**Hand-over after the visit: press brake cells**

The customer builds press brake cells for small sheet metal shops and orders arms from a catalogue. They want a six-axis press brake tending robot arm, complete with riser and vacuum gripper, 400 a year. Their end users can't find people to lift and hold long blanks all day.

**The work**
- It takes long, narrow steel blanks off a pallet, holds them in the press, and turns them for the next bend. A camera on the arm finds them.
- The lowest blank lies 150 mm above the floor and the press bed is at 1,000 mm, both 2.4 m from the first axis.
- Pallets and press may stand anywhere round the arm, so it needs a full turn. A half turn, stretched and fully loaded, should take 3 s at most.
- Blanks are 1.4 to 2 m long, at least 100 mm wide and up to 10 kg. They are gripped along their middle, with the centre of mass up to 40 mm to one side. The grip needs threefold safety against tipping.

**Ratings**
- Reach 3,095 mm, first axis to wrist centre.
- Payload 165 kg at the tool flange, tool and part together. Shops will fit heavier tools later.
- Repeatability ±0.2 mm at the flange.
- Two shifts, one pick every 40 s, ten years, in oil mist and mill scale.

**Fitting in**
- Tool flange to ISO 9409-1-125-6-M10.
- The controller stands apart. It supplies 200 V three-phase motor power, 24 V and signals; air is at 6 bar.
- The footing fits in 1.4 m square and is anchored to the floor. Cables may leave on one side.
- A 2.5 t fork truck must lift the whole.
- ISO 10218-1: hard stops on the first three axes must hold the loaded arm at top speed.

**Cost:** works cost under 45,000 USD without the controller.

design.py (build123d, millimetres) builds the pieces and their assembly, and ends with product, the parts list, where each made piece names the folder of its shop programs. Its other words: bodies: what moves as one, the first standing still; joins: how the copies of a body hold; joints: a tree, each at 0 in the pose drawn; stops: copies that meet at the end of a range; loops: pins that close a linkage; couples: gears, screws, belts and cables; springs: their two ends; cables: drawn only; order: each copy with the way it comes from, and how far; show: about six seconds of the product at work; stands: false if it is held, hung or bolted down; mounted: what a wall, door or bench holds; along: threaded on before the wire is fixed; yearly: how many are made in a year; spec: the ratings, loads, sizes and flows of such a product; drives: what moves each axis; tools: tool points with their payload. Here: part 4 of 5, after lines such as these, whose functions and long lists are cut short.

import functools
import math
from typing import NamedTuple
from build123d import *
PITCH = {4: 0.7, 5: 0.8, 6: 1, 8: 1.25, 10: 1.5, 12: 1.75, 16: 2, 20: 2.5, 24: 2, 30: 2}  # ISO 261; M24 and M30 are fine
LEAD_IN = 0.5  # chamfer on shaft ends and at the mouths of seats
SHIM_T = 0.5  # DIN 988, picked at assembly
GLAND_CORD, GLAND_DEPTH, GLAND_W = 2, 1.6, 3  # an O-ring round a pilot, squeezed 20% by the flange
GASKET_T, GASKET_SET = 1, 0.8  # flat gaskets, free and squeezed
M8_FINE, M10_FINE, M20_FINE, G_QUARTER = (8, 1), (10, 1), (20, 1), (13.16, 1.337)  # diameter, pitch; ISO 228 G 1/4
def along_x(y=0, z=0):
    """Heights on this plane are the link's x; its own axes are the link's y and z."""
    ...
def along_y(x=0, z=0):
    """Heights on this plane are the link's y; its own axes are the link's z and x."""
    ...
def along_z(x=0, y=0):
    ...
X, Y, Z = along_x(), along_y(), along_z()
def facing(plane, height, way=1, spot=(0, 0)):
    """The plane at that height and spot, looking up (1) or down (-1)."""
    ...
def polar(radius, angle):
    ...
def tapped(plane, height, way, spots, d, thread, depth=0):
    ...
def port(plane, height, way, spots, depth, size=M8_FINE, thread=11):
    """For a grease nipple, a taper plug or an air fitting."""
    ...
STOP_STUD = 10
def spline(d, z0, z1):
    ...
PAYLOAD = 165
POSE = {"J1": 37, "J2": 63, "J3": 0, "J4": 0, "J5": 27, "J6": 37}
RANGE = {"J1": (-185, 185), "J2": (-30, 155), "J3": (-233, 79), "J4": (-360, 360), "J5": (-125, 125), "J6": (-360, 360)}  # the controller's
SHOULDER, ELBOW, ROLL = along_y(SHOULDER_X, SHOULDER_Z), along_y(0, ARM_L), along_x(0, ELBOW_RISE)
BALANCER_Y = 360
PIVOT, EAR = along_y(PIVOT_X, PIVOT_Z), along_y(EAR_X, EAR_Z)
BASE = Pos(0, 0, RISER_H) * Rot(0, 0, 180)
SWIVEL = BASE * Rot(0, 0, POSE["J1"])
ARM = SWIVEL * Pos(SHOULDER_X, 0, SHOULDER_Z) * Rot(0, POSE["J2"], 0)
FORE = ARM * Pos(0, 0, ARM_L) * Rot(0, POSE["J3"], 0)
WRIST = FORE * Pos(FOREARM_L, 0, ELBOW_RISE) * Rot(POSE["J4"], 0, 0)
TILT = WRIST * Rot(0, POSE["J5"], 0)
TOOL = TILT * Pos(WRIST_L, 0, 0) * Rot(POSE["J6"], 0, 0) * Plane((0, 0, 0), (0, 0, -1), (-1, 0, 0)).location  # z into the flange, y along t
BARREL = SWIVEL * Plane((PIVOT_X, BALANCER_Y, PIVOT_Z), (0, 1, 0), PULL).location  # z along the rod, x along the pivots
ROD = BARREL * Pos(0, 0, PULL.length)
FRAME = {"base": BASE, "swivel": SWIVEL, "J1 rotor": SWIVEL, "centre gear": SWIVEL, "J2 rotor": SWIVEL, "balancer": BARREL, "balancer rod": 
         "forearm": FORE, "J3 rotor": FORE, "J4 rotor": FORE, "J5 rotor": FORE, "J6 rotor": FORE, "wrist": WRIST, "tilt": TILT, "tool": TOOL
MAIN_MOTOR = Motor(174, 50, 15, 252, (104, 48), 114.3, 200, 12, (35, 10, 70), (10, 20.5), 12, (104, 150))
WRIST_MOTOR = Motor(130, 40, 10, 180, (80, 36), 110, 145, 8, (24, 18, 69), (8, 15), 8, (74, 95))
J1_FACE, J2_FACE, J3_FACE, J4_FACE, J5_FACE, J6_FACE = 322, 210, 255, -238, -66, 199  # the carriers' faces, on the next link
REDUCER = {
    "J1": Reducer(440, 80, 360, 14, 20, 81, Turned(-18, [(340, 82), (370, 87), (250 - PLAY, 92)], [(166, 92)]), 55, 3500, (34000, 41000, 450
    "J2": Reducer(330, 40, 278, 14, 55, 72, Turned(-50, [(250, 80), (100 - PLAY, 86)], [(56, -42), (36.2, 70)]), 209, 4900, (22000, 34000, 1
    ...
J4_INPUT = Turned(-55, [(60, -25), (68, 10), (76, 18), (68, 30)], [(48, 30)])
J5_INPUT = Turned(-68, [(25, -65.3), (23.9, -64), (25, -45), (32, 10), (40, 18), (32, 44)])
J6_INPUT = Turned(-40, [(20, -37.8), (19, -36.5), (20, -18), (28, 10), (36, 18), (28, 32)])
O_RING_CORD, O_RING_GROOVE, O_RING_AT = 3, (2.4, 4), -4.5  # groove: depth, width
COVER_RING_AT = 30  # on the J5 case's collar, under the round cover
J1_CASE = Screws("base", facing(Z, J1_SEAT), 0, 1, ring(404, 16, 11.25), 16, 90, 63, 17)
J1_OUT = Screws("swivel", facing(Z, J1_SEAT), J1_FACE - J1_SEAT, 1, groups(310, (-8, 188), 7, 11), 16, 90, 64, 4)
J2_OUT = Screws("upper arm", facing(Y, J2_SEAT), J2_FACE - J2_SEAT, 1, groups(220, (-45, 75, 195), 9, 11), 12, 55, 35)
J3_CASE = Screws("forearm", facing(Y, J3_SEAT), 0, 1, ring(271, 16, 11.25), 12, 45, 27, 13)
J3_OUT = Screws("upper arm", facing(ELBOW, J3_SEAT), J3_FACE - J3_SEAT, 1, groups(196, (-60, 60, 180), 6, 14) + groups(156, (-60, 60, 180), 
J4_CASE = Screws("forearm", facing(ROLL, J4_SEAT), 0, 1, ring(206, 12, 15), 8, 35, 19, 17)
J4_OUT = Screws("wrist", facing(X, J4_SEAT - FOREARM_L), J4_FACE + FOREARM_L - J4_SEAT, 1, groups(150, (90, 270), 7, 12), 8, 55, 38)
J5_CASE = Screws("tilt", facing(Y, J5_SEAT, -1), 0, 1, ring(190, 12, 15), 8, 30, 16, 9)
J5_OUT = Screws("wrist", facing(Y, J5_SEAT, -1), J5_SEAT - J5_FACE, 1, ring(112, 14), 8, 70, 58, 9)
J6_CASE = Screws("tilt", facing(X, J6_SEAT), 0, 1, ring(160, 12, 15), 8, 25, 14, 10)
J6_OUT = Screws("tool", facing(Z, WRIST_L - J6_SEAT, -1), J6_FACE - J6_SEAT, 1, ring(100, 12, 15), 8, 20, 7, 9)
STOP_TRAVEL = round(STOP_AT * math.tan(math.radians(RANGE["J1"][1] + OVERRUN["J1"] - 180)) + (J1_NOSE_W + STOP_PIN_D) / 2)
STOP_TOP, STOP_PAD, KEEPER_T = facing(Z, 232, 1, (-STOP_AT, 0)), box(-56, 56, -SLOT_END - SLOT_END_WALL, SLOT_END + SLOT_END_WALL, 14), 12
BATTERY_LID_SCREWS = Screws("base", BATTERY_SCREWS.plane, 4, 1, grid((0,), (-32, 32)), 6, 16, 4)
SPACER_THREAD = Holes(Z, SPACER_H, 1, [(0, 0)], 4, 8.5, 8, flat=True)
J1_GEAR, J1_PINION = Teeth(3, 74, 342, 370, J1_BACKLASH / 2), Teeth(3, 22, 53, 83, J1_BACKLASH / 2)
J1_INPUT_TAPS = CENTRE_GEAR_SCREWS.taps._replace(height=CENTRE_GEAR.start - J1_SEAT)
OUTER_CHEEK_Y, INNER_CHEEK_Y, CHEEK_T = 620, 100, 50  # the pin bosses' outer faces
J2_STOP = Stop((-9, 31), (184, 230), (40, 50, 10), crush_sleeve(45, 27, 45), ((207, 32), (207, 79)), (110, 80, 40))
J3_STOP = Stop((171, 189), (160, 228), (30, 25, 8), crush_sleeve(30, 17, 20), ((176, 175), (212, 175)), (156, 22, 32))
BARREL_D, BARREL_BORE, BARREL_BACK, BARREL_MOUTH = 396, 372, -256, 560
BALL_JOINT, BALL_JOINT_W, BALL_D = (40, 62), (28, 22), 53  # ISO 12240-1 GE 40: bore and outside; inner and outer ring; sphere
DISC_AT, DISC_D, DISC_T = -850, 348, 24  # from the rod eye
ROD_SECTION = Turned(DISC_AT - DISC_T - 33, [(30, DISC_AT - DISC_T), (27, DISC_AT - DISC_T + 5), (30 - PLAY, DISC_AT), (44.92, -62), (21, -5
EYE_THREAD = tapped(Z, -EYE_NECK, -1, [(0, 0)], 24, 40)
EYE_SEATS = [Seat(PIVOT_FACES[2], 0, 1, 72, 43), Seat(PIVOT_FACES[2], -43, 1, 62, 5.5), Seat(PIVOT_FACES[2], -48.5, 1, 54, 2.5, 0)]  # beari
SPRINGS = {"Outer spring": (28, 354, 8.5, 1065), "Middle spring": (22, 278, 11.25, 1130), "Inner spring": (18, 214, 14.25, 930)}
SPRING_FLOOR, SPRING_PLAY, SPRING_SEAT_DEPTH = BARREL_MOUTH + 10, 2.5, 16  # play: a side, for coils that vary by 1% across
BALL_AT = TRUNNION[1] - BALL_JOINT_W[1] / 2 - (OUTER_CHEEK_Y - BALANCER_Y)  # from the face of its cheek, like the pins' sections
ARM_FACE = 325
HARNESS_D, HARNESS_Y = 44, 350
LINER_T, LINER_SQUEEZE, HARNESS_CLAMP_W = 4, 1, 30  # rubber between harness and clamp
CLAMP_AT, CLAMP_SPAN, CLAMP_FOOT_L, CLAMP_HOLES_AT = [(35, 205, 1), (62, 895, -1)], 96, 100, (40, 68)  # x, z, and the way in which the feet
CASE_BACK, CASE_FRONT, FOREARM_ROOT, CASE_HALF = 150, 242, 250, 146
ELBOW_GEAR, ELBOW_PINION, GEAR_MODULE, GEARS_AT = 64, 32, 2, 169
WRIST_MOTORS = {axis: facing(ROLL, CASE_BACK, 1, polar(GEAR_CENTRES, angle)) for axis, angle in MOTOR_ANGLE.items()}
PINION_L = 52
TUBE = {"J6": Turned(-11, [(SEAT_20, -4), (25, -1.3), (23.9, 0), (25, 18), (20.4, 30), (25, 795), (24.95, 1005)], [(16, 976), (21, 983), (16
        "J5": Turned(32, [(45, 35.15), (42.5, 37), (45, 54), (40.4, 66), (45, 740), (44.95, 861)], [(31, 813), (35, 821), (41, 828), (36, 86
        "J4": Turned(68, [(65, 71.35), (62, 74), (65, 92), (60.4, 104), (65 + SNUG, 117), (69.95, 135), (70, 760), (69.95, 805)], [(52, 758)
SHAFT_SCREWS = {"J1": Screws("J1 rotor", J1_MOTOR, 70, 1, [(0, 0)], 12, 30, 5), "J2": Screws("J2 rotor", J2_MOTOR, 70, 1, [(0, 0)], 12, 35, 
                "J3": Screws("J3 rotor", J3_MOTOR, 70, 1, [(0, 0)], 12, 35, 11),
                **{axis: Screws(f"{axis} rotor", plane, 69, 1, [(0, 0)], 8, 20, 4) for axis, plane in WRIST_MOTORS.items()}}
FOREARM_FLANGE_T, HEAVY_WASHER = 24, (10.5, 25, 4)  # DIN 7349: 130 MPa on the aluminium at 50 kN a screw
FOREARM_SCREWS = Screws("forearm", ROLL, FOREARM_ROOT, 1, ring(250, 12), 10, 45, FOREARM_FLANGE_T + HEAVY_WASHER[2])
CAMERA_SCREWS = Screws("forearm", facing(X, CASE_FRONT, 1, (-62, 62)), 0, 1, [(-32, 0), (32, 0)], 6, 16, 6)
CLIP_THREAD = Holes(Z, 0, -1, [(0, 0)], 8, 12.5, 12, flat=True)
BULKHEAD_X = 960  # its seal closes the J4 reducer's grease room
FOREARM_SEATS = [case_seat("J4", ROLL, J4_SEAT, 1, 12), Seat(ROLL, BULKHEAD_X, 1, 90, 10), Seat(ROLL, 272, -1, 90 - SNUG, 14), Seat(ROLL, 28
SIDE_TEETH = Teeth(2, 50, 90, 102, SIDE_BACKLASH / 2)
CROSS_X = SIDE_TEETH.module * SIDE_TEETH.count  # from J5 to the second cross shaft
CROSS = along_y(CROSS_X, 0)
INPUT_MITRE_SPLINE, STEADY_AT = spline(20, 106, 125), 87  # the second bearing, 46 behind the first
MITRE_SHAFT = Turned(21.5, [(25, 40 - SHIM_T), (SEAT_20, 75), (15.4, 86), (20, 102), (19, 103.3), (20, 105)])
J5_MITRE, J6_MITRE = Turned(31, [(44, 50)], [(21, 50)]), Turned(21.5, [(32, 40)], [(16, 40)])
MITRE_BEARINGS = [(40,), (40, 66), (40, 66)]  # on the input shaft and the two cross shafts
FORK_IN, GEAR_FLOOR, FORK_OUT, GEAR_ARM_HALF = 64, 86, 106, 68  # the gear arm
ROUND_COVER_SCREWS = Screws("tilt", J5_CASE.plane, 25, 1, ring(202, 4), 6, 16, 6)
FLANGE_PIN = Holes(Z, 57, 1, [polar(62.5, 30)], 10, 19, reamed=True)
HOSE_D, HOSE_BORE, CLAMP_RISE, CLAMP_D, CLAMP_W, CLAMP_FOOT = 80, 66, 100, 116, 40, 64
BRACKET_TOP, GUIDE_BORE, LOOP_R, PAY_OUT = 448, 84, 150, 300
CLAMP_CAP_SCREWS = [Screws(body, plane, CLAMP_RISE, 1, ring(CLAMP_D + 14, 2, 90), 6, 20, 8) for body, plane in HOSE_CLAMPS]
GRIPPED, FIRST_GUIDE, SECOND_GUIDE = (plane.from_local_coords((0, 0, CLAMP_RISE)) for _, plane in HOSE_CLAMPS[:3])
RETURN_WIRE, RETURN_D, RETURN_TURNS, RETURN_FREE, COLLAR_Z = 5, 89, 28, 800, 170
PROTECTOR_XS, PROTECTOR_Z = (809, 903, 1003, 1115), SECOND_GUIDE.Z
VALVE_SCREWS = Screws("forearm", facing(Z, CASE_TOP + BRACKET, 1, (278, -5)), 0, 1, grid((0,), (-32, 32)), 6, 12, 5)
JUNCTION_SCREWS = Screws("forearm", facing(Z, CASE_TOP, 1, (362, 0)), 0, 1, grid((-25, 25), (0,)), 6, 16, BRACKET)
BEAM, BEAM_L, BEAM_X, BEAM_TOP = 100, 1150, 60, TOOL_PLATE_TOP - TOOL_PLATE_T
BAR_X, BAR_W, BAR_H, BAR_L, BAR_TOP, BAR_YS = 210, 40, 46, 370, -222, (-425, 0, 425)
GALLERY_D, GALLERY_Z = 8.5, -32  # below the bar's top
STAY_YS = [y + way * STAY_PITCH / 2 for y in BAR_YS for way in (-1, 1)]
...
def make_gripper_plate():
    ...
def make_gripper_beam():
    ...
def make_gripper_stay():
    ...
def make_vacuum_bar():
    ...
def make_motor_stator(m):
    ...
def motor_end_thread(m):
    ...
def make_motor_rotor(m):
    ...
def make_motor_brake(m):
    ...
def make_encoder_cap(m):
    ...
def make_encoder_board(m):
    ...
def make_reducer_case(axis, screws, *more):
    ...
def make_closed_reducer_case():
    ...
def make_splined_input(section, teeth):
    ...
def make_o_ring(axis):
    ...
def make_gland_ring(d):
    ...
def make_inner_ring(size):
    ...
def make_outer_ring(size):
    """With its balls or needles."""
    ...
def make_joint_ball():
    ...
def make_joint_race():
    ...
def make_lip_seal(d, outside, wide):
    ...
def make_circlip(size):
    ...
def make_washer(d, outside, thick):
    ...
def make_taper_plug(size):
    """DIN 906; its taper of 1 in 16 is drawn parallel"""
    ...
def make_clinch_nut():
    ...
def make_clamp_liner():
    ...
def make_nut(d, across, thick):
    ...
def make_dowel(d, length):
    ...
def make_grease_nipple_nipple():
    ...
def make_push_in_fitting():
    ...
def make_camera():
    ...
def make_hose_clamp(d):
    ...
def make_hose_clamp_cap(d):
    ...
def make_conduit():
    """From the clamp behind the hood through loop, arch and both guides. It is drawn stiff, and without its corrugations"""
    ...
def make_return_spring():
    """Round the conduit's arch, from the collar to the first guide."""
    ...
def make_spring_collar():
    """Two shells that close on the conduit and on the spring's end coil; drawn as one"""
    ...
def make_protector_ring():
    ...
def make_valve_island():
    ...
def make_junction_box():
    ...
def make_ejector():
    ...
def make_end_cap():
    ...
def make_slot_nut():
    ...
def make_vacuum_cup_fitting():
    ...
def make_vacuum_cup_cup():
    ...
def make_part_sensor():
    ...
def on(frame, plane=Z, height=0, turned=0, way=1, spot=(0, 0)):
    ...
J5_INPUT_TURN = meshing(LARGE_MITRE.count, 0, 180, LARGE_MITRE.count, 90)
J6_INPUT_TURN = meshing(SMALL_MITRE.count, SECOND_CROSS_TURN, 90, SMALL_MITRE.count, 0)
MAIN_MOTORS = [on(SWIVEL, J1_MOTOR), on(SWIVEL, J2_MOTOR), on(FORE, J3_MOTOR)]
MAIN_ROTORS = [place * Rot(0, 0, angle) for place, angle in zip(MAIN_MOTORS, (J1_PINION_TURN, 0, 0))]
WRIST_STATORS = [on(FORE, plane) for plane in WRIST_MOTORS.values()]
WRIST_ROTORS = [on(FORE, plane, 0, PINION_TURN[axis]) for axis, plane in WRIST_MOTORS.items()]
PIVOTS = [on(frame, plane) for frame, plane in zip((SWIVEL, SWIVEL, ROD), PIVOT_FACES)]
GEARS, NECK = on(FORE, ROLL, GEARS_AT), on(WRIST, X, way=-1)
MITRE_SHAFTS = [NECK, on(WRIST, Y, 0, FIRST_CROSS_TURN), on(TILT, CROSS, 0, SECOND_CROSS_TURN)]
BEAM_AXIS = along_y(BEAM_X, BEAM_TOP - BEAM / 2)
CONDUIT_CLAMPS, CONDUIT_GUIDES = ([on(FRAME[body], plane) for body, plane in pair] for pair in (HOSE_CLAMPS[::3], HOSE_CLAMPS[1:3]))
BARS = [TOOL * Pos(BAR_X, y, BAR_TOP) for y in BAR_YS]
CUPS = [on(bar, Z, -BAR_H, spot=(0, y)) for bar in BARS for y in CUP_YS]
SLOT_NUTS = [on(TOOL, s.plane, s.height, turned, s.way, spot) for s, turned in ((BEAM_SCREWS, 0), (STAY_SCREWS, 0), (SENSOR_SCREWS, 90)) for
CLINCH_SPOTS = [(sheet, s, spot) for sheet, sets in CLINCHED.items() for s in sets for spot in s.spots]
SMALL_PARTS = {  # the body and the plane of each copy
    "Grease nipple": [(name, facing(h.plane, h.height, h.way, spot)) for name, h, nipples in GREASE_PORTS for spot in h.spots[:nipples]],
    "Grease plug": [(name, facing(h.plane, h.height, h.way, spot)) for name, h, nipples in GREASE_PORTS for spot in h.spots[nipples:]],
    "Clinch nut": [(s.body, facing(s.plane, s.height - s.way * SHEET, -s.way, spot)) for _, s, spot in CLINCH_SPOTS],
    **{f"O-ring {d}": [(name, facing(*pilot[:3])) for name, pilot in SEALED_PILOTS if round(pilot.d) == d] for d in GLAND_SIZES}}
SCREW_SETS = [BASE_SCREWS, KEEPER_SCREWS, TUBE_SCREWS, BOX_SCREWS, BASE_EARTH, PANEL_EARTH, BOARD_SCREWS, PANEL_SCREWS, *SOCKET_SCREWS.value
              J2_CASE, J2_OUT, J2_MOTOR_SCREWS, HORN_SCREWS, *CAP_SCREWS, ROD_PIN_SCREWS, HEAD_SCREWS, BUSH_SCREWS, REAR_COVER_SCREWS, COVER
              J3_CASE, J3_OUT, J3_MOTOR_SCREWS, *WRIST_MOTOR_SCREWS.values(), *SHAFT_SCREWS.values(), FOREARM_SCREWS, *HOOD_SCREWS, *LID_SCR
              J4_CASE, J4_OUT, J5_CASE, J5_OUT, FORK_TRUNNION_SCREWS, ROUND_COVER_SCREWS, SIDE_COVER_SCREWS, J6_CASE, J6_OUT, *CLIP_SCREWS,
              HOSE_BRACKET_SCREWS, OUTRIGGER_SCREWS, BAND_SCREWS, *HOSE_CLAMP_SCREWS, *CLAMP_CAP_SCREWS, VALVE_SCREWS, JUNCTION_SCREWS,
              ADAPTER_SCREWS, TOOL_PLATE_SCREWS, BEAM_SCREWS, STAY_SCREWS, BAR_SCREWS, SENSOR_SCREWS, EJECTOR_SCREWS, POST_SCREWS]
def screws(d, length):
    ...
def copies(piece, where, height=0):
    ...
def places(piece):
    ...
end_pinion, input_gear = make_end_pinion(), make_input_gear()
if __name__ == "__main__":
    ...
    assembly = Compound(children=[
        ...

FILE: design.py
        ROD * make_rod_eye(),  # Rod eye-1
        ROD * make_spring_disc(),  # Spring disc-1
        on(ROD, Z, DISC_AT - DISC_T, way=-1) * make_nut(30, 46, 30),  # Rod nut-1
        on(ROD, Z, DISC_AT) * make_outer_spring(),  # Outer spring-1
        on(ROD, Z, DISC_AT) * make_middle_spring(),  # Middle spring-1
        on(ROD, Z, DISC_AT) * make_inner_spring(),  # Inner spring-1
        *copies(make_pivot_pin(), PIVOTS[:2]),  # Pivot pin
        on(ARM, EAR, BALANCER_Y + CHEEK_T / 2) * make_rod_pin(),  # Rod pin-1
        *copies(make_joint_ball(), PIVOTS[:2], BALL_AT),  # Pivot bearing inner ring
        *copies(make_joint_race(), PIVOTS[:2], BALL_AT),  # Pivot bearing outer ring
        *copies(make_washer(40.1, SHIMS[40], SHIM_T), PIVOTS[:2], BALL_AT + BALL_JOINT_W[0] / 2),  # Shim 40
        on(PIVOTS[2], Z, -EYE_SEATS[0].depth) * make_inner_ring("NA6910"),  # Rod eye bearing inner ring-1
        on(PIVOTS[2], Z, -EYE_SEATS[0].depth) * make_outer_ring("NA6910"),  # Rod eye bearing outer ring-1
        on(PIVOTS[2], Z, EYE_SEATS[1].height - LEAD_IN, way=-1) * make_lip_seal(*LIP_SEALS["Rod eye seal"]),  # Rod eye seal-1
        PIVOTS[2] * make_bearing_cap(),  # Bearing cap-1

        ARM * make_upper_arm(),  # Upper arm-1
        ARM * make_harness_cover(),  # Harness cover-1
        *copies(make_harness_clamp(), [on(ARM, along_y(x, z), ARM_FACE, 90 - 90 * run) for x, z, run in CLAMP_AT]),  # Harness clamp
        *copies(make_clamp_liner(), [on(ARM, along_z(x, HARNESS_Y), z - HARNESS_CLAMP_W / 2) for x, z, _ in CLAMP_AT]),  # Clamp liner
        on(FORE, J3_CASE.plane) * make_reducer_case("J3", J3_CASE),  # J3 reducer case-1
        on(ARM, J3_OUT.plane) * turned_piece(REDUCER["J3"].carrier, J3_OUT.own.taps),  # J3 reducer carrier-1
        MAIN_ROTORS[2] * input_gear,  # J3 reducer input-1
        on(FORE, J3_CASE.plane) * make_o_ring("J3"),  # J3 O-ring-1

        FORE * make_elbow_housing(),  # Elbow housing-1
        FORE * make_forearm(),  # Forearm-1
        *copies(make_washer(*HEAVY_WASHER), [on(FORE, ROLL, FOREARM_ROOT, spot=spot) for spot in FOREARM_SCREWS.spots], FOREARM_FLANGE_T),  # Forearm washer
        FORE * make_motor_hood(),  # Motor hood-1
        FORE * make_hood_lid(),  # Hood lid-1
        FORE * make_motor_guard(),  # Motor guard-1
        FORE * make_harness_fin(),  # Harness fin-1
        on(FORE, CAMERA_SCREWS.plane) * make_camera(),  # Camera-1
        *copies(make_motor_stator(WRIST_MOTOR), WRIST_STATORS),  # Wrist motor stator
        *copies(make_motor_rotor(WRIST_MOTOR), WRIST_ROTORS),  # Wrist motor rotor
        *copies(make_motor_brake(WRIST_MOTOR), WRIST_STATORS),  # Wrist motor brake
        *copies(make_encoder_cap(WRIST_MOTOR), WRIST_STATORS),  # Wrist motor encoder
        *copies(make_encoder_board(WRIST_MOTOR), WRIST_STATORS),  # Wrist encoder board
        on(WRIST_ROTORS[0], Z, WRIST_MOTOR.shaft[1] + PINION_L, way=-1) * end_pinion,  # End pinion-1
        on(WRIST_ROTORS[1], Z, WRIST_MOTOR.shaft[1]) * make_middle_pinion(),  # Middle pinion-1
        on(WRIST_ROTORS[2], Z, WRIST_MOTOR.shaft[1]) * end_pinion,  # End pinion-2
        *copies(make_washer(9, 28, 3), WRIST_ROTORS, WRIST_MOTOR.shaft[1] + PINION_L),  # Pinion washer
        GEARS * make_j4_gear(),  # J4 gear-1
        GEARS * make_j5_gear(),  # J5 gear-1
        GEARS * make_j6_gear(),  # J6 gear-1
        GEARS * make_j4_drive_tube(),  # J4 drive tube-1
        GEARS * make_j5_drive_tube(),  # J5 drive tube-1
        GEARS * make_j6_drive_tube(),  # J6 drive tube-1
        on(GEARS, Z, 104) * make_inner_ring("6913"),  # J4 tube bearing inner ring-1
        on(GEARS, Z, 104) * make_outer_ring("6913"),  # J4 tube bearing outer ring-1
        on(GEARS, Z, 43) * make_inner_ring("6912"),  # J5 tube bearing inner ring-1
        on(GEARS, Z, 43) * make_outer_ring("6912"),  # J5 tube bearing outer ring-1
        on(GEARS, Z, 18) * make_inner_ring("6908"),  # J6 tube bearing inner ring-1
        on(GEARS, Z, 18) * make_outer_ring("6908"),  # J6 tube bearing outer ring-1
        on(GEARS, Z, TUBE["J6"].start) * make_inner_ring("6804"),  # Tail bearing inner ring-1
        on(GEARS, Z, TUBE["J6"].start) * make_outer_ring("6804"),  # Tail bearing outer ring-1
        on(GEARS, Z, 128, way=-1) * make_lip_seal(*LIP_SEALS["Forearm seal"]),  # Forearm seal-1
        on(FORE, ROLL, BULKHEAD_X - FOREARM_SEATS[1].depth) * make_lip_seal(*LIP_SEALS["J4 input seal"]),  # J4 input seal-1
        on(GEARS, Z, TUBE["J4"].bore[0][1]) * make_lip_seal(*LIP_SEALS["J5 tube seal"]),  # J5 tube seal-1
        on(GEARS, Z, TUBE["J5"].bore[0][1]) * make_lip_seal(*LIP_SEALS["J6 tube seal"]),  # J6 tube seal-1
        on(GEARS, Z, 74, way=-1) * make_circlip(65),  # Circlip 65-1
        *copies(make_circlip(45), [on(GEARS, Z, 37, way=-1), on(NECK, Z, 233)]),  # Circlip 45
        *copies(make_circlip(25), [on(GEARS, Z, 0, way=-1), on(WRIST, Y, -J5_MITRE.start)]),  # Circlip 25
        *copies(make_circlip(20), [on(NECK, Z, 49), *[on(shaft, Z, SIDE_TEETH.z1) for shaft in MITRE_SHAFTS[1:]], on(TILT, X, CROSS_X + J6_MITRE.start, way=-1), on(NECK, Z, STEADY_AT, way=-1)]),  # Circlip 20
        on(FORE, J4_CASE.plane) * make_reducer_case("J4", J4_CASE),  # J4 reducer case-1
        on(WRIST, J4_OUT.plane) * turned_piece(REDUCER["J4"].carrier, J4_OUT.own.taps),  # J4 reducer carrier-1
        on(FORE, J4_CASE.plane) * make_splined_input(J4_INPUT, spline(60, -55, -25)),  # J4 reducer input-1
        on(FORE, J4_CASE.plane) * make_o_ring("J4"),  # J4 O-ring-1

        WRIST * make_wrist_body(),  # Wrist body-1
        NECK * make_hollow_mitre_shaft(),  # Hollow mitre shaft-1
        on(NECK, Z, 100) * make_inner_ring("6010"),  # Neck front bearing inner ring-1
        on(NECK, Z, 100) * make_outer_ring("6010"),  # Neck front bearing outer ring-1
        on(NECK, Z, 214) * make_inner_ring("6209"),  # Neck rear bearing inner ring-1
        on(NECK, Z, 214) * make_outer_ring("6209"),  # Neck rear bearing outer ring-1
        on(NECK, Z, 100, way=-1) * make_washer(50.1, SHIMS[50], SHIM_T),  # Shim 50-1
        NECK * make_input_mitre_shaft(),  # Input mitre shaft-1
        on(NECK, Z, STEADY_AT) * make_inner_ring("6804"),  # Steady bearing inner ring-1
        on(NECK, Z, STEADY_AT) * make_outer_ring("6804"),  # Steady bearing outer ring-1
        *copies(make_mitre_shaft(), MITRE_SHAFTS[1:]),  # Mitre shaft
        *copies(make_washer(20.1, SHIMS[20], SHIM_T), MITRE_SHAFTS, MITRE_SHAFT.outside[0][1]),  # Shim 20
        *copies(make_inner_ring("6904"), [on(shaft, Z, z) for shaft, zs in zip(MITRE_SHAFTS, MITRE_BEARINGS) for z in zs]),  # Mitre bearing inner ring
        *copies(make_outer_ring("6904"), [on(shaft, Z, z) for shaft, zs in zip(MITRE_SHAFTS, MITRE_BEARINGS) for z in zs]),  # Mitre bearing outer ring
        on(WRIST, Y) * make_fork_trunnion(),  # Fork trunnion-1
        MITRE_SHAFTS[2] * make_bearing_sleeve(),  # Bearing sleeve-1
        *copies(make_side_gear(), MITRE_SHAFTS[1:]),  # Side gear
        TILT * make_tilting_housing(),  # Tilting housing-1
        on(WRIST, Y, GEAR_FLOOR - 10) * make_inner_ring("6816"),  # Fork bearing inner ring-1
        on(TILT, Y, GEAR_FLOOR - 10) * make_outer_ring("6816"),  # Fork bearing outer ring-1
        on(TILT, Y, GEAR_FLOOR - 19) * make_lip_seal(*LIP_SEALS["Fork seal"]),  # Fork seal-1
        on(TILT, Y, FORK_OUT + (GASKET_SET - GASKET_T) / 2) * make_side_cover_gasket(),  # Side cover gasket-1
        TILT * make_wrist_side_cover(),  # Wrist side cover-1
        on(TILT, J5_CASE.plane) * make_closed_reducer_case(),  # J5 reducer case-1
        on(WRIST, J5_OUT.plane) * turned_piece(REDUCER["J5"].carrier, J5_OUT.own.clears, J5_OUT.own.sinks),  # J5 reducer carrier-1
        on(WRIST, J5_OUT.plane, 0, J5_INPUT_TURN) * make_splined_input(J5_INPUT, spline(25, -68, -45)),  # J5 reducer input-1
        *copies(make_o_ring("J5"), [on(TILT, J5_CASE.plane, z - O_RING_AT) for z in (O_RING_AT, COVER_RING_AT)]),  # J5 O-ring
        on(WRIST, facing(Y, 0, -1), 0, J5_INPUT_TURN) * make_j5_mitre_gear(),  # J5 mitre gear-1
        on(TILT, J5_CASE.plane) * make_wrist_round_cover(),  # Wrist round cover-1
        on(TILT, J6_CASE.plane) * make_reducer_case("J6", J6_CASE),  # J6 reducer case-1
        on(TOOL, J6_OUT.plane) * turned_piece(REDUCER["J6"].carrier, J6_OUT.own.taps),  # J6 reducer carrier-1
        on(TILT, J6_CASE.plane, 0, J6_INPUT_TURN) * make_splined_input(J6_INPUT, spline(20, -40, -18)),  # J6 reducer input-1
        on(TILT, J6_CASE.plane) * make_o_ring("J6"),  # J6 O-ring-1
        on(TILT, X, CROSS_X, J6_INPUT_TURN) * make_j6_mitre_gear(),  # J6 mitre gear-1
        on(TOOL, J6_OUT.plane) * make_tool_flange(),  # Tool flange-1

        FORE * make_hose_bracket(),  # Hose bracket-1
        FORE * make_forearm_band(),  # Forearm band-1
        TOOL * make_hose_post(),  # Hose post-1
        FORE * make_hose_outrigger(),  # Hose outrigger-1
        *copies(make_hose_clamp(HOSE_D), CONDUIT_CLAMPS),  # Conduit clamp
        *copies(make_hose_clamp_cap(HOSE_D), CONDUIT_CLAMPS),  # Conduit clamp cap
        *copies(make_hose_clamp(GUIDE_BORE), CONDUIT_GUIDES),  # Conduit guide
        *copies(make_hose_clamp_cap(GUIDE_BORE), CONDUIT_GUIDES),  # Conduit guide cap
        FORE * make_conduit(),  # Conduit-1
        FORE * make_return_spring(),  # Return spring-1
        on(FORE, along_z(GRIPPED.X, 0), COLLAR_Z) * make_spring_collar(),  # Spring collar-1
        *copies(make_protector_ring(), [on(FORE, along_x(0, PROTECTOR_Z), x) for x in PROTECTOR_XS]),  # Protector ring
        on(FORE, VALVE_SCREWS.plane) * make_valve_island(),  # Valve island-1
        on(FORE, JUNCTION_SCREWS.plane) * make_junction_box(),  # Junction box-1

        on(TOOL, J6_OUT.plane) * make_gripper_adapter(),  # Gripper adapter-1
        *copies(make_dowel(10, 20), [on(TOOL, J6_OUT.plane, pin.height, spot=pin.spots[0]) for pin in (FLANGE_PIN, TOOL_PLATE_PIN)], -10),  # Flange dowel
        TOOL * make_gripper_plate(),  # Gripper plate-1
        on(TOOL, BEAM_AXIS) * make_gripper_beam(),  # Gripper beam-1
        *copies(make_end_cap(), [on(TOOL, BEAM_AXIS, way * BEAM_L / 2, way=way) for way in (1, -1)]),  # Beam end cap
        *copies(make_slot_nut(), SLOT_NUTS),  # Slot nut

        *copies(make_gripper_stay(), [TOOL * Pos(0, y, STAY_Z) for y in STAY_YS]),  # Gripper stay
        *copies(make_vacuum_bar(), BARS),  # Vacuum bar
        *copies(make_vacuum_cup_fitting(), CUPS),  # Suction cup fitting
        *copies(make_vacuum_cup_cup(), CUPS),  # Suction cup
        *copies(make_taper_plug(M10_FINE), [on(bar, Y, way * BAR_L / 2, way=way, spot=(GALLERY_Z, 0)) for way in (1, -1) for bar in BARS]),  # Gallery plug
        *copies(make_push_in_fitting(), BARS),  # Air fitting
        *copies(make_part_sensor(), [on(TOOL, X, SENSOR_SCREWS.height, spot=spot) for spot in SENSOR_SCREWS.spots]),  # Part sensor
        on(TOOL, EJECTOR_SCREWS.plane) * make_ejector(),  # Vacuum ejector-1

        *copies(make_grease_nipple_nipple(), places("Grease nipple")),  # Grease nipple
        *copies(make_taper_plug(M8_FINE), places("Grease plug")),  # Grease plug
        *copies(make_clinch_nut(), places("Clinch nut")),  # Clinch nut
        *copies(make_gland_ring(85), places("O-ring 85")),  # O-ring 85
        *copies(make_gland_ring(90), places("O-ring 90")),  # O-ring 90
        *copies(make_gland_ring(110), places("O-ring 110")),  # O-ring 110
        *copies(make_gland_ring(114), places("O-ring 114")),  # O-ring 114
        *copies(make_gland_ring(150), places("O-ring 150")),  # O-ring 150
        *copies(make_gland_ring(250), places("O-ring 250")),  # O-ring 250
        *screws(4, 8),  # Screw M4x8
        *screws(4, 10),  # Screw M4x10
        *screws(5, 30),  # Screw M5x30
        *screws(6, 12),  # Screw M6x12
        *screws(6, 16),  # Screw M6x16
        *screws(6, 20),  # Screw M6x20
        *screws(6, 25),  # Screw M6x25
        *screws(8, 16),  # Screw M8x16
        *screws(8, 20),  # Screw M8x20
        *screws(8, 25),  # Screw M8x25
        *screws(8, 30),  # Screw M8x30
        *screws(8, 35),  # Screw M8x35
        *screws(8, 55),  # Screw M8x55
        *screws(8, 70),  # Screw M8x70
        *screws(10, 16),  # Screw M10x16
        *screws(10, 20),  # Screw M10x20
        *screws(10, 25),  # Screw M10x25
        *screws(10, 30),  # Screw M10x30
        *screws(10, 45),  # Screw M10x45
        *screws(12, 30),  # Screw M12x30
        *screws(12, 35),  # Screw M12x35
        *screws(12, 45),  # Screw M12x45
        *screws(12, 55),  # Screw M12x55
        *screws(16, 90),  # Screw M16x90
        *screws(20, 60),  # Screw M20x60
    ])


# ---------------------------------------------------------------- the product

def point(frame, *xyz):
    return [round(v, 4) for v in (frame * Pos(*xyz)).position]


def shift(frame, *xyz):
    return [round(v, 8) for v in (frame * Pos(*xyz)).position - frame.position]


def direction(frame, *xyz):
    return shift(frame, *Vector(xyz).normalized())


def each(piece, first, last=None):
    """The names of copies 1 to first, or first to last."""
    return [f"{piece}-{k}" for k in (range(first, last + 1) if last else range(1, first + 1))]


def one(*pieces):
    return [f"{piece}-1" for piece in pieces]


def named(*sets):
    names = []
    for s in sets:
        before = sum(len(t.spots) for t in SCREW_SETS[:SCREW_SETS.index(s)] if (t.d, t.length) == (s.d, s.length))
        names += each(f"Screw M{s.d}x{s.length}", before + 1, before + len(s.spots))
    return names


def body(name, *copies_):
    small = [f"{piece}-{k}" for piece, where in SMALL_PARTS.items() for k, (owner, _) in enumerate(where, 1) if owner == name]
    return {name: [c for group in copies_ for c in group] + small + named(*[s for s in SCREW_SETS if s.body == name])}


def rings(bearing, k=1):
    return [f"{bearing} bearing {which} ring-{k}" for which in ("inner", "outer")]


def reducer(axis):
    return one(*[f"{axis} reducer {part}" for part in ("case", "carrier", "input")])


def stator(size, k):
    return [f"{size} {part}-{k}" for part in ("motor stator", "motor brake", "motor encoder", "encoder board")]


def motor(size, k):
    return stator(size, k) + [f"{size} motor rotor-{k}"]


def made(material, finish, *pieces, **more):
    return {piece: {"folder": piece.lower().replace(" ", "_"), "material": material, "finish": finish, **more} for piece in pieces}


def female(h):
    return [{"male": False, "d": h.d, "pitch": h.pitch, "from": [*spot, h.height], "to": [*spot, h.height - h.way * h.thread]} for spot in h.spots]


def male(size, z0, z1):
    d, pitch = size if isinstance(size, tuple) else (size, PITCH[size])
    return [{"male": True, "d": d, "pitch": pitch, "from": [0, 0, z0], "to": [0, 0, z1]}]


def bought(name, material, finish, grams, **more):
    return {"bought": name, "material": material, "finish": finish, "grams": grams, **more}


def reducer_pieces(axis, case=(), carrier=(), shaft=()):
    r = REDUCER[axis]
    name = f"two-stage cycloidal reducer with angular-contact main bearings and output seal, {r.d} across, {r.ratio} to 1, {r.rated} N m"
    parts = zip(("case", "carrier", "input"), ("blackened steel", "blackened steel", "ground steel"), r.grams, (case, carrier, shaft))
    return {**{f"{axis} reducer {part}": bought(name, "hardened steel", finish, grams, threads=list(threads)) for part, finish, grams, threads in parts},
            f"{axis} O-ring": bought(f"O-ring {r.spigot - 5} x {O_RING_CORD}, NBR 70", "rubber NBR", "black rubber", round(r.spigot / 36))}


def motor_pieces(size, m, name, grams):
    return {f"{size} motor stator": bought(name, "steel", "black paint", grams[0]), f"{size} motor rotor": bought(name, "steel", "ground steel", grams[1], threads=female(motor_end_thread(m))),
            f"{size} motor brake": bought(name, "steel", "zinc steel", grams[2]), f"{size} motor encoder": bought(name, "PBT", "#c0201c plastic", grams[3]),
            f"{size} encoder board": bought(name, "FR4", "#1c6b36 plastic", 30)}


def bearing_pieces(piece, size, kind, grams):
    name = "{} bearing {}, {} x {} x {}".format(kind, size, *BEARINGS[size.split()[0]])
    return {f"{piece} bearing {which} ring": bought(name, "bearing steel", "ground steel", round(grams * share)) for which, share in (("inner", 0.35), ("outer", 0.65))}


def hinge(name, on_, moves, place, **more):
    return {"name": name, "type": "hinge", "on": on_, "moves": moves, "at": point(place, 0, 0, 0), "axis": direction(place, 0, 0, 1), **more}


def axis_hinge(axis, on_, moves, place):
    return hinge(axis, on_, moves, place, range=[end - POSE[axis] for end in RANGE[axis]])


def shaft(name, on_, place):
    return hinge(name, on_, name, place)


def geared(follows, drive, ratio, *between):
    return {"follows": follows, "drive": drive, "ratio": ratio, "between": list(between)}


def reduced(follows, axis, sign, output):
    return {**geared(follows, axis, sign * REDUCER[axis].ratio, f"{axis} reducer input-1", f"{axis} reducer {output}-1"), "unit": True}


def drive(axis, size, k, rated, peak, speed, **more):
    return {"joint": axis, "by": [f"{size} motor stator-{k}", f"{size} motor rotor-{k}"], "rated": rated, "peak": peak, "speed": speed, "brake": True, **more}


def put(names, frame=None, way=(0, 0, 1), travel=100):
    names = [names] if isinstance(names, str) else names
    return {"put": names, "from": direction(frame, *way), "travel": travel} if frame else {"put": names}


def fasten(*sets):
    return [put(named(s), on(FRAME[s.body], s.plane), (0, 0, s.way), s.length + s.sink + 10) for s in sets]


def screwed_in(piece, frame, seats):
    return [put(f"{piece}-{k}", on(frame, plane), UP, 20) for k, plane in enumerate(seats, 1)]


def fit(piece, k):
    return put(f"{piece}-{k + 1}", places(piece)[k], UP, 12)


def seal(pilot):
    same = [other for _, other in SEALED_PILOTS if round(other.d) == round(pilot.d)]
    return fit(f"O-ring {round(pilot.d)}", same.index(pilot))


def clinched(sheet):
    return [put(f"{sheet}-1"), *[fit("Clinch nut", k) for k, (owner, _, _) in enumerate(CLINCH_SPOTS) if owner == sheet]]


def unit(name, frame, way, travel, *steps):
    return [{"group": name, "steps": list(steps)}, put(f"@{name}", frame, way, travel)]


def sealed_reducer(axis, place, travel, *more):
    return unit(f"{axis} reducer", place, UP, travel, put(reducer(axis)[:2 if axis in ("J2", "J3") else 3]), put(f"{axis} O-ring-1", place, DOWN, 100), *more)


def geared_motor(axis, size, k, place, flange_screws, *on_shaft):
    return [*unit(f"{axis} motor", place, DOWN, 200, put(motor(size, k)), *[put(c, place) for c in on_shaft], *fasten(SHAFT_SCREWS[axis])), *fasten(flange_screws)]


def gear_with_bearing(axis):
    """The inner ring is pressed on with the gear flat on the table. The outer ring is pressed in through the gear's web, with an anvil under the next tube's front end."""
    return unit(f"{axis} gear and bearing", FORE, BACK, 100, put(f"{axis} gear-1"), put(rings(f"{axis} tube"), FORE, AHEAD))


def cross_shaft(k, *sleeve_steps):
    """Shaft, bearings and sleeve go in as one cartridge. The shaft stands on its head while each inner ring is pressed on."""
    place = MITRE_SHAFTS[k]
    return unit(f"cross shaft {k}", place, UP, 100, put(f"Mitre shaft-{k}"), put(f"Shim 20-{k + 1}", place), put(rings("Mitre", 2 * k), place),
                *sleeve_steps, put(rings("Mitre", 2 * k + 1), place))


def pressed(bearing, on_shaft, in_bore, k=1):
    return [[ring_, seat, "press"] for ring_, seat in zip(rings(bearing, k), (on_shaft, in_bore))]


def cable(d, finish, *stations):
    """Stations: body, point and direction in that body's frame."""
    return {"d": d, "finish": finish, "through": [[name, point(FRAME[name], *at), direction(FRAME[name], *way)] for name, at, way in stations]}


def route(name, *stations):
    return [(name, station[:3], station[3:]) for station in stations]


def cable_tie(name, station):
    plane = Plane(station[:3], z_dir=station[3:])
    return cable(4, "black plastic", *[(name, tuple(plane.from_local_coords(polar(HARNESS_D / 2, angle))), tuple(plane.from_local_coords(polar(1, angle + 90)) - plane.origin)) for angle in range(0, 361, 60)])


UP, DOWN, AHEAD, BACK, LEFT, RIGHT = (0, 0, 1), (0, 0, -1), (1, 0, 0), (-1, 0, 0), (0, 1, 0), (0, -1, 0)
YELLOW, BLACK, GREY = "#ecd825 paint", "#161618 paint", "#484a46 paint"
SLEEVING, RUBBER, BLUE, EARTH = "#a3a1a6 plastic", "black rubber", "#1d3680 plastic", "#7fae2c plastic"
POWER_LEADS = (16, 16, 16, 11, 11, 11)  # from the panel socket: main motors and wrist motors, each with its brake
SIGNAL_LEADS = (8, 8, 8, 7, 7, 7, 7, 12)  # from the signal socket: main encoders, wrist encoders, camera, tool
POWER_CONNECTOR = ("heavy-duty modular connector, size 24 B, keyed, leading earth, 6 modules: 3 of 4 contacts 40 A 830 V (J1 to J3 motors), "
                   "2 of 6 contacts 16 A 500 V (J4 to J6 motors), 1 of 12 contacts 10 A 250 V (brakes)")
SIGNAL_CONNECTOR = ("shielded heavy-duty modular connector, size 16 B, keyed, 4 modules: 2 shielded of 20 contacts 4 A 32 V (encoders), "
                    "1 of 25 contacts 4 A 50 V (tool), 1 shielded of 8 contacts (camera's Ethernet)")

product = {
    "name": "Six-axis press brake tending robot arm, 165 kg, with riser and vacuum gripper",
    "yearly": 400,
    "pieces": {
        **made("mild steel S235", BLACK, "Floor plate", "Riser shell", "Riser top", "Mounting plate", "Hose bracket", "Hose outrigger", "Forearm band", "Hose post", "Stop keeper"),
        **made("cast iron", GREY, "Base"),
        **made("FR4", "#1c6b36 plastic", "Backup board"),
        **made("aluminium A356", GREY, "Connector box"),
        **made("mild steel S235", GREY, "Connector panel"),
        **made("ductile iron", YELLOW, "Swivel", "Upper arm", "Balancer barrel", "Balancer front plate", "Elbow housing", "Wrist body", "Tilting housing"),
        **made("ductile iron", "blackened steel", "Spring disc"),
        **made("aluminium A356", YELLOW, "Forearm"),
        **made("aluminium 6061-T6", YELLOW, "Wrist side cover", "Wrist round cover"),
        **made("mild steel S235", YELLOW, "Harness horn", "Harness cover", "Harness clamp", "Harness fin", "Motor hood", "Hood lid", "Motor guard", "Balancer rear cover"),
        **made("case-hardening steel 16MnCr5", "ground steel", "Centre gear", "Swivel pinion", "End pinion", "Middle pinion", "J4 gear", "J5 gear", "J6 gear",
               "Hollow mitre shaft", "Input mitre shaft", "Mitre shaft", "J5 mitre gear", "J6 mitre gear", "Side gear"),
        **made("steel C45", "ground steel", "Cable tube", "J4 drive tube", "J5 drive tube", "J6 drive tube", "Bearing sleeve", "Fork trunnion"),
        **made("steel C45", "blackened steel", "Bearing cap", "Tool flange"),
        **made("steel C45", "blackened steel", "Rod eye", threads=female(EYE_THREAD._replace(thread=26))),
        **made("alloy steel 42CrMo4", "chrome", "Balancer rod", threads=male(30, ROD_SECTION.start, DISC_AT - DISC_T) + male(24, -57, -37)),  # the eye's thread takes high-strength thread lock
        **made("alloy steel 42CrMo4", "ground steel", "Rod pin"),
        **made("alloy steel 42CrMo4", "blackened steel", "Pivot pin", "Stop pin"),
        **made("rubber NBR", RUBBER, "Side cover gasket", "Box gasket"),
        **made("foam", RUBBER, "Panel gasket", "Tunnel seal"),  # closed-cell CR sponge
        **made("phosphor bronze", YELLOW, "Guide bush", inside="bronze"),
        **made("spring steel", "blackened steel", *SPRINGS),
        **made("aluminium 6061-T6", BLACK, "Gripper adapter", "Gripper plate", "Gripper stay"),
        **made("aluminium 6063-T6", BLACK, "Vacuum bar"),
        **made("aluminium 6063-T6", "aluminium", "J1 crush sleeve", threads=male(STOP_STUD, 3, 12)),
        **made("aluminium 6063-T6", YELLOW, "J2 crush sleeve", "J3 crush sleeve", threads=male(STOP_STUD, 3, 12)),
        **made("aluminium 6063-T6", "anodised aluminium", "Gripper beam"),
        **reducer_pieces("J1", carrier=female(J1_OUT.own.taps), shaft=female(J1_INPUT_TAPS)), **reducer_pieces("J2", carrier=female(J2_OUT.own.taps)),
        **reducer_pieces("J3", carrier=female(J3_OUT.own.taps)), **reducer_pieces("J4", carrier=female(J4_OUT.own.taps)),
        **reducer_pieces("J5", case=female(ROUND_COVER_SCREWS.own.taps)), **reducer_pieces("J6", carrier=female(J6_OUT.own.taps)),
        **motor_pieces("Main", MAIN_MOTOR, "AC servo motor 200 V 5.5 kW, 30 N m rated, 4000 rpm at most, flange 174, with absolute encoder and brake 42 N m", (17300, 8300, 2900, 370)),
        **motor_pieces("Wrist", WRIST_MOTOR, "AC servo motor 200 V 2 kW, 9.5 N m rated, 5000 rpm, flange 130, with absolute encoder and brake 12 N m", (5900, 2700, 1100, 270)),
        **bearing_pieces("Centre", "6818 C3", "ball", 280), **bearing_pieces("Rod eye", "NA6910", "needle roller", 520), **bearing_pieces("J4 tube", "6913 C3", "ball", 210),
        **bearing_pieces("J5 tube", "6912 C3", "sealed (2RS) ball", 190), **bearing_pieces("J6 tube", "6908 C4", "sealed (2RS) ball", 110), **bearing_pieces("Neck front", "6010 C3", "ball", 260),
        **bearing_pieces("Neck rear", "6209 C3", "ball", 410), **bearing_pieces("Mitre", "6904 C4", "ball", 37), **bearing_pieces("Fork", "6816 C3", "ball", 150), **bearing_pieces("Tail", "6804 C3", "ball", 18),
        **{f"O-ring {d}": bought(f"O-ring {d} x {GLAND_CORD}, NBR 70", "rubber NBR", RUBBER, round(d / 80, 1)) for d in GLAND_SIZES},
        **bearing_pieces("Steady", "6804 C3", "ball", 18),
        **{f"Pivot bearing {which} ring": bought("sealed spherical plain bearing GE 40 ES-2RS, 40 x 62 x 28", "bearing steel", "blackened steel", 160) for which in ("inner", "outer")},
        **{piece: bought(f"rotary shaft seal {d} x {outside} x {wide}, type A, nbr", "rubber", RUBBER, round((outside ** 2 - d ** 2) * wide / 660)) for piece, (d, outside, wide) in LIP_SEALS.items()},
        **{f"Shim {d}": bought(f"shim ring DIN 988 {d} x {outside} x {SHIM_T}", "steel", "ground steel", round((outside ** 2 - d ** 2) / 325, 1)) for d, outside in SHIMS.items()},
        **{f"Circlip {size}": bought(f"shaft circlip DIN 471 {size} x {clip[1]}", "spring steel", "blackened steel", round(size * clip[1] * clip[2] / 48, 1), flexible=True) for size, clip in CIRCLIPS.items()},
        **{f"Screw M{s.d}x{s.length}": {"bought": f"ISO4762 M{s.d}x{s.length}", "finish": "blackened steel"} for s in SCREW_SETS},  # class 12.9, torqued, with thread lock
        "Swivel pinion washer": bought("washer ISO 7094 12, 44 across", "steel", "zinc steel", 43),
        "Pinion washer": bought("washer ISO 7094 8, 28 across", "steel", "zinc steel", 13),
        "Rod nut": bought("all-metal lock nut ISO 10513 M30x2", "steel", "zinc steel", 260, threads=female(tapped(Z, 0, -1, [(0, 0)], 30, 30))),
        "Flange dowel": {"bought": "ISO2338 10x20"},
        "Base dowel": {"bought": "ISO2338 20x50"},
        "Base diamond pin": bought("diamond dowel pin 20 x 50, shank p6, hardened and ground", "hardened steel", "ground steel", 92),
        "Forearm washer": bought("heavy washer DIN 7349 10.5 x 25 x 4, 300 HV", "steel", "blackened steel", 12.7),
        "Rod wiper": bought("rod wiper 45 x 55 x 7 in a steel case, nbr", "rubber", RUBBER, 14),
        "Trunk clip": bought("rubber-lined pipe clip 50 with stud M8", "steel", "zinc steel", 80, threads=male(8, 0, -10)),
        "Gallery plug": bought("taper screw plug DIN906 M10x1, steel, hexagon socket 5", "steel", "blackened steel", 3.9, threads=male(M10_FINE, 0, -8)),
        "Grease plug": bought("taper screw plug DIN906 M8x1, steel, hexagon socket 4", "steel", "blackened steel", 2.5, threads=male(M8_FINE, 0, -8)),
        "Clinch nut": {"bought": "CLINCH M6"},
        "Earth nut": {"bought": "ISO4032 M6"},
        "Earth lug": bought("crimp ring terminal M6, yellow, 4-6 mm2", "copper, tinned", "tin", 1.9),
        "Earth lug sleeve": bought("crimp ring terminal M6, yellow, 4-6 mm2", "pvc", "yellow plastic", 0.2),
        "Earth washer": bought("serrated lock washer DIN 6798 A 6.4", "spring steel", "zinc steel", 0.4),
        "Edge bush": bought("cable edge bush for a bore of 80", "rubber NBR", RUBBER, 16),
        "Clamp liner": bought("slit rubber sleeve 44 x 52 x 30", "rubber NBR", RUBBER, 22),
        "Harness clip": bought("rubber-lined pipe clip 44 with boss M8", "steel", "zinc steel", 70, threads=female(CLIP_THREAD)),
        **{f"{axis} stop buffer": bought(f"stop buffer {d} x {high}, polyurethane 95 Shore A, with one stud M{stud}", "polyurethane", RUBBER, grams, threads=male(stud, 0, -stud))
           for axis, (d, high, stud), grams in (("J2", J2_STOP.buffer, 105), ("J3", J3_STOP.buffer, 38))},
        "Grease nipple": bought("grease nipple M8x1, DIN 71412 A, straight", "steel", "zinc steel", 4.4, threads=male(M8_FINE, 0, -5.5)),
        "Air fitting": bought("push-in pneumatic fitting G1/4, 10 mm tube, straight, 10 bar", "brass", "nickel", 29, threads=male(G_QUARTER, 0, -7)),
        "Bulkhead union": bought("push-in bulkhead union M20x1, 10 mm tube, 10 bar", "brass", "nickel", 52, threads=male(M20_FINE, 0, -14)),
        "Bulkhead nut": bought("bulkhead lock nut M20x1", "brass", "nickel", 8, threads=female(port(Z, 0, -1, [(0, 0)], 5, M20_FINE, 5))),
        "Board spacer": bought("hexagon spacer M4 x 10, male and female", "brass", "nickel", 3, threads=male(4, 0, -5) + female(SPACER_THREAD)),
        "Panel socket": bought(POWER_CONNECTOR, "aluminium", "#8d908c paint", 420),
        "Cable plug": bought(POWER_CONNECTOR, "aluminium", "#8d908c paint", 610),
        "Signal socket": bought(SIGNAL_CONNECTOR, "aluminium", "#8d908c paint", 340),
        "Signal plug": bought(SIGNAL_CONNECTOR, "aluminium", "#8d908c paint", 490),
        "Battery case": bought("panel battery holder 4 x D, 6 V", "ABS", "black plastic", 150, threads=female(BATTERY_LID_SCREWS.own.taps)),
        "Battery lid": bought("contact lid of the panel holder for 4 x D", "ABS", "black plastic", 35),
        "Backup cell": bought("alkaline cell D (LR20), 1.5 V", "steel", "zinc steel", 140),
        "Camera": bought("vision camera 24 V 3 W in a sealed housing with foot", "aluminium", BLACK, 650),
        "Conduit clamp": bought("conduit clamp NW 70, lower half with foot", "PA6", "black plastic", 200, threads=female(CLAMP_CAP_SCREWS[0].own.taps)),
        "Conduit clamp cap": bought("conduit clamp NW 70, upper half", "PA6", "black plastic", 110),
        "Conduit guide": bought("sliding conduit guide NW 70, lower half with foot", "PA6", "black plastic", 190, threads=female(CLAMP_CAP_SCREWS[0].own.taps)),
        "Conduit guide cap": bought("sliding conduit guide NW 70, upper half", "PA6", "black plastic", 100),
        "Conduit": bought("corrugated conduit NW 70", "PA6", "#2b2a28 plastic", 1480),
        "Return spring": bought(f"conduit return spring NW 70, wire {RETURN_WIRE}, free length {RETURN_FREE}, 0.3 N/mm", "stainless spring steel", "stainless steel", 1200),  # 80 N as it sits, 170 N paid out
        "Spring collar": bought("clip-on spring holder for conduit NW 70", "PA6", "black plastic", 90),
        "Protector ring": bought("clip-on conduit protector NW 70", "PA6", "black plastic", 140),
        "Valve island": bought("valve terminal, 4 solenoid valves 24 V 1 W", "aluminium", "blackened steel", 1400),
        "Junction box": bought("tool signal distributor 24 V, 8 ports", "aluminium", BLACK, 450, threads=female(JUNCTION_SCREWS.own.taps)),
        "Vacuum ejector": bought("three-circuit vacuum ejector with valves and vacuum switches, 24 V 6 W", "aluminium", "#33342f paint", 850),
        "Suction cup": bought("vacuum suction cup 60 mm, flat, nitrile, G1/4 male, 95 N", "nitrile rubber", RUBBER, 13.4, flexible=True),
        "Suction cup fitting": bought("vacuum suction cup 60 mm, flat, nitrile, G1/4 male, 95 N", "brass", "nickel", 23, threads=male(G_QUARTER, 0, VACUUM_CUP_LT)),  # air and grease ports take thread sealant
        "Part sensor": bought("inductive part sensor 24 V with bracket", "PBT", "#b8a53c plastic", 260),
        "Beam end cap": bought("end cap for profile 100 x 100", "PA6", "black plastic", 55),
        "Slot nut": bought("slot nut M8 with spring ball, for slot 10", "steel", "zinc steel", 20, threads=female(tapped(Z, -1, 1, [(0, 0)], 8, 10.5))),
    },
    "bodies": {
        **body("base", one("Floor plate", "Riser shell", "Riser top", "Mounting plate", "Base", "Cable tube", "J1 reducer case", "Centre bearing inner ring")),
        **body("swivel", one("Swivel", "J1 reducer carrier", "Tube seal", "Harness horn", "J2 reducer case", "J2 O-ring", "Input seal"), stator("Main", 1), stator("Main", 2),
               each("J2 stop buffer", 2), each("J2 crush sleeve", 2), ["Harness clip-1", "Trunk clip-2"], each("Pivot pin", 2), each("Pivot bearing inner ring", 2), each("Shim 40", 2)),
        **body("stop pin", one("Stop pin")),
        **body("centre gear", one("Centre gear", "J1 reducer input", "Centre bearing outer ring")),
        **body("J1 rotor", one("Main motor rotor", "Swivel pinion", "Swivel pinion washer")),
        **body("J2 rotor", ["Main motor rotor-2", "J2 reducer input-1"]),
        **body("balancer", one("Balancer barrel", "Balancer front plate", "Balancer rear cover", "Guide bush", "Rod wiper", *SPRINGS), each("Pivot bearing outer ring", 2)),
        **body("balancer rod", one("Balancer rod", "Rod eye", "Spring disc", "Rod nut", "Rod eye bearing outer ring", "Rod eye seal", "Bearing cap")),
        **body("upper arm", one("Upper arm", "J2 reducer carrier", "J3 reducer carrier", "Harness cover"), each("Harness clamp", 2), each("Clamp liner", 2), one("Rod pin", "Rod eye bearing inner ring")),
        **body("forearm", one("Elbow housing", "Forearm", "J3 reducer case", "J3 O-ring", "Motor hood", "Hood lid", "Motor guard", "Harness fin", "Camera", "J4 tube bearing outer ring",
                              "Forearm seal", "J4 input seal", "J4 reducer case", "J4 O-ring", "Hose bracket", "Hose outrigger", "Forearm band", "Conduit", "Return spring", "Spring collar",
                              "Conduit clamp", "Conduit clamp cap", "Valve island", "Junction box"), each("Forearm washer", len(FOREARM_SCREWS.spots)),
               stator("Main", 3), *[stator("Wrist", k) for k in (1, 2, 3)], ["Input seal-2", "Harness clip-2", "Tail bearing outer ring-1"], each("J3 stop buffer", 2), each("J3 crush sleeve", 2),
               each("Conduit guide", 2), each("Conduit guide cap", 2), each("Protector ring", 4)),
        **body("J3 rotor", ["Main motor rotor-3", "J3 reducer input-1"]),
        **body("J4 rotor", one("Wrist motor rotor", "End pinion", "Pinion washer")),
        **body("J5 rotor", ["Wrist motor rotor-2", "Middle pinion-1", "Pinion washer-2"]),
        **body("J6 rotor", ["Wrist motor rotor-3", "End pinion-2", "Pinion washer-3"]),
        **body("J4 shaft", one("J4 gear", "J4 drive tube", "J4 reducer input", "Circlip 65", "J4 tube bearing inner ring", "J5 tube bearing outer ring", "J5 tube seal")),
        **body("J5 shaft", one("J5 gear", "J5 drive tube", "Hollow mitre shaft", "J5 tube bearing inner ring", "J6 tube bearing outer ring", "Neck front bearing inner ring", "Neck rear bearing inner ring"),
               each("Circlip 45", 2), one("Mitre bearing outer ring", "Steady bearing outer ring", "Shim 50", "J6 tube seal")),
        **body("J6 shaft", one("J6 gear", "J6 drive tube", "Input mitre shaft", "J6 tube bearing inner ring", "Tail bearing inner ring", "Circlip 25", "Circlip 20"),
               one("Mitre bearing inner ring", "Steady bearing inner ring", "Shim 20"), ["Circlip 20-5"]),
        **body("wrist", one("Wrist body", "J4 reducer carrier", "J5 reducer carrier", "Fork trunnion", "Neck front bearing outer ring", "Neck rear bearing outer ring", "Fork bearing inner ring"),
               each("Mitre bearing outer ring", 2, 3)),
        **body("J5 input", one("J5 reducer input", "J5 mitre gear"), ["Circlip 25-2"]),
        **body("tilt", one("Tilting housing", "J5 reducer case", "J5 O-ring", "J6 reducer case", "J6 O-ring", "Wrist side cover", "Wrist round cover", "Fork bearing outer ring", "Fork seal"),
               ["Bearing sleeve-1", "J5 O-ring-2", "Side cover gasket-1"], each("Mitre bearing outer ring", 4, 5)),
        **body("first cross shaft", ["Mitre shaft-1", "Side gear-1", "Circlip 20-2", "Shim 20-2"], each("Mitre bearing inner ring", 2, 3)),
        **body("second cross shaft", ["Mitre shaft-2", "Side gear-2", "Circlip 20-3", "Shim 20-3"], each("Mitre bearing inner ring", 4, 5)),
        **body("J6 input", one("J6 reducer input", "J6 mitre gear"), ["Circlip 20-4"]),
        **body("tool", one("Tool flange", "J6 reducer carrier", "Gripper adapter", "Gripper plate", "Gripper beam", "Vacuum ejector", "Hose post"), ["Conduit clamp-2", "Conduit clamp cap-2"], each("Flange dowel", 2),
               each("Beam end cap", 2), each("Slot nut", len(SLOT_NUTS)), each("Gripper stay", 6), each("Vacuum bar", 3), each("Suction cup", 12), each("Suction cup fitting", 12), each("Gallery plug", 6),
               each("Air fitting", 3), each("Part sensor", 2)),
    },
    "joins": [
        ["Riser shell-1", "Floor plate-1", "weld"], ["Riser top-1", "Riser shell-1", "weld"], ["Mounting plate-1", "Riser top-1", "weld"],  # MAG fillet welds
        *pressed("Centre", "Cable tube-1", "Centre gear-1"), *pressed("J4 tube", "J4 drive tube-1", "Forearm-1"), *pressed("J5 tube", "J5 gear-1", "J4 gear-1"),
        *pressed("J6 tube", "J6 gear-1", "J5 gear-1"), *pressed("Neck front", "Hollow mitre shaft-1", "Wrist body-1"), *pressed("Neck rear", "Hollow mitre shaft-1", "Wrist body-1"),
        *[[f"{bearing} bearing inner ring-1", seat, "press"] for bearing, seat in (("Tail", "J6 drive tube-1"), ("Steady", "Input mitre shaft-1"), ("Fork", "Fork trunnion-1"), ("Rod eye", "Rod pin-1"))],  # their outer rings slide in
        *[join for k in (1, 2) for join in pressed("Pivot", f"Pivot pin-{k}", "Balancer barrel-1", k)],
        *[[hub, splined, "glue"] for hub, splined in (*[(f"{axis} gear-1", f"{axis} drive tube-1") for axis in TUBE], *zip(each("Side gear", 2), each("Mitre shaft", 2)),
                                                      ("J5 mitre gear-1", "J5 reducer input-1"), ("J6 mitre gear-1", "J6 reducer input-1"))],  # retaining compound fills these splines' play
        *[[f"Clinch nut-{k}", f"{sheet}-1", "press"] for k, (sheet, _, _) in enumerate(CLINCH_SPOTS, 1)],
        *[[f"Harness clamp-{k}", f"Clamp liner-{k}", "clamp"] for k in (1, 2)],
        *pressed("Mitre", "Input mitre shaft-1", "Hollow mitre shaft-1"),
        *[[f"Mitre bearing inner ring-{n}", f"Mitre shaft-{k}", "press"] for k in (1, 2) for n in (2 * k, 2 * k + 1)],  # their outer rings slide in
        *[[a, b, "press"] for a, b in (("Rod wiper-1", "Guide bush-1"), ("Rod eye seal-1", "Rod eye-1"), ("Fork trunnion-1", "Wrist body-1"),
                                       ("Bearing sleeve-1", "Tilting housing-1"), ("Tube seal-1", "Swivel-1"), ("Input seal-1", "Swivel-1"), ("Input seal-2", "Elbow housing-1"),
                                       ("Forearm seal-1", "Forearm-1"), ("Fork seal-1", "Tilting housing-1"), ("Flange dowel-1", "Tool flange-1"), ("Flange dowel-2", "Gripper adapter-1"),
                                       ("J4 input seal-1", "Forearm-1"), ("J5 tube seal-1", "J4 drive tube-1"), ("J6 tube seal-1", "J5 drive tube-1"),
                                       ("Base dowel-1", "Mounting plate-1"), ("Base diamond pin-1", "Mounting plate-1"),
                                       ("Edge bush-1", "Cable tube-1"), ("Tunnel seal-1", "Base-1"), ("Beam end cap-1", "Gripper beam-1"), ("Beam end cap-2", "Gripper beam-1"))],
        *[[clip, "Conduit-1", "clamp"] for clip in ["Conduit clamp-1", "Spring collar-1", *each("Protector ring", 4)]], ["Spring collar-1", "Return spring-1", "clamp"],
    ],

    "joints": [
        axis_hinge("J1", "base", "swivel", on(BASE, J1_CASE.plane)), axis_hinge("J2", "swivel", "upper arm", on(ARM, J2_OUT.plane)),
        axis_hinge("J3", "upper arm", "forearm", on(FORE, J3_CASE.plane)), axis_hinge("J4", "forearm", "wrist", on(FORE, J4_CASE.plane)),
        axis_hinge("J5", "wrist", "tilt", on(WRIST, Y)), axis_hinge("J6", "tilt", "tool", on(TILT, J6_CASE.plane)),
        shaft("centre gear", "swivel", on(SWIVEL, Z, J1_FACE)), shaft("J1 rotor", "swivel", on(MAIN_MOTORS[0], way=-1)), shaft("J2 rotor", "swivel", MAIN_MOTORS[1]),
        shaft("J3 rotor", "forearm", MAIN_MOTORS[2]), *[shaft(f"{axis} rotor", "forearm", place) for axis, place in zip(WRIST_MOTORS, WRIST_STATORS)],
        shaft("J4 shaft", "forearm", GEARS), shaft("J5 shaft", "wrist", on(WRIST, X, -100)), shaft("J6 shaft", "wrist", on(WRIST, X, -50)),
        shaft("J5 input", "wrist", on(WRIST, J5_OUT.plane)), shaft("first cross shaft", "wrist", on(WRIST, Y, 60)), shaft("second cross shaft", "tilt", on(TILT, CROSS, 60)),
        shaft("J6 input", "tilt", on(TILT, J6_CASE.plane)),
        hinge("balancer swing", "swivel", "balancer", on(SWIVEL, PIVOT, BALANCER_Y)),
        {**hinge("balancer stroke", "balancer", "balancer rod", on(BARREL, Z, BARREL_MOUTH), range=[-168, 232]), "type": "slide"},  # it has no stops of its own: the ear's circle and J2's range end it
        {**hinge("J1 stop", "base", "stop pin", on(on(BASE, STOP_TOP), Y), range=[-STOP_TRAVEL, STOP_TRAVEL]), "type": "slide"},  # the swivel's nose pushes it along from 174 degrees either way; it ends J1 at 187
    ],
    "stops": [{"joint": "J1 stop", "at": way * STOP_TRAVEL, "between": ["Stop pin-1", sleeve]} for way, sleeve in zip((1, -1), each("J1 crush sleeve", 2))],
    "loops": [{"between": ["balancer rod", "upper arm"], "at": point(ROD, 0, 0, 0), "axis": direction(ROD, 1, 0, 0)}],
    "springs": [{"copy": f"{spring}-1", "from": ["balancer rod", point(ROD, 0, 0, DISC_AT)], "to": ["balancer", point(BARREL, 0, 0, SPRING_FLOOR)]} for spring in SPRINGS],
    "couples": [
        reduced("centre gear", "J1", 1, "carrier"), geared("J1 rotor", "centre gear", -J1_GEAR.count / J1_PINION.count, "Swivel pinion-1", "Centre gear-1"),
        reduced("J2 rotor", "J2", 1, "carrier"), reduced("J3 rotor", "J3", -1, "carrier"),
        reduced("J4 shaft", "J4", 1, "carrier"), geared("J4 rotor", "J4 shaft", -ELBOW_GEAR / ELBOW_PINION, "End pinion-1", "J4 gear-1"),
        reduced("J5 input", "J5", 1, "case"), geared("J5 shaft", "J5 input", 1, "Hollow mitre shaft-1", "J5 mitre gear-1"),
        geared("J5 rotor", "J5 shaft", -ELBOW_GEAR / ELBOW_PINION, "Middle pinion-1", "J5 gear-1"),
        reduced("J6 input", "J6", 1, "carrier"), geared("second cross shaft", "J6 input", -1, "Mitre shaft-2", "J6 mitre gear-1"),
        geared("first cross shaft", "second cross shaft", -1, "Side gear-1", "Side gear-2"), geared("J6 shaft", "first cross shaft", 1, "Input mitre shaft-1", "Mitre shaft-1"),
        geared("J6 rotor", "J6 shaft", -ELBOW_GEAR / ELBOW_PINION, "End pinion-2", "J6 gear-1"),
    ],
    "drives": [drive("J1", "Main", 1, 3500, 7800, 130), drive("J2", "Main", 2, 4900, 12000, 115), drive("J3", "Main", 3, 4400, 9300, 125),
               drive("J4", "Wrist", 1, 1000, 2400, 180), drive("J5", "Wrist", 2, 1000, 2400, 180, **{"with": "J4"}), drive("J6", "Wrist", 3, 600, 1500, 260, **{"with": "J5"})],  # the J6 motor turns with J4 as well
    "tools": [{"on": "Tool flange-1", "at": point(TOOL, 0, 0, 0), "payload_kg": PAYLOAD}],  # gripper and blank together
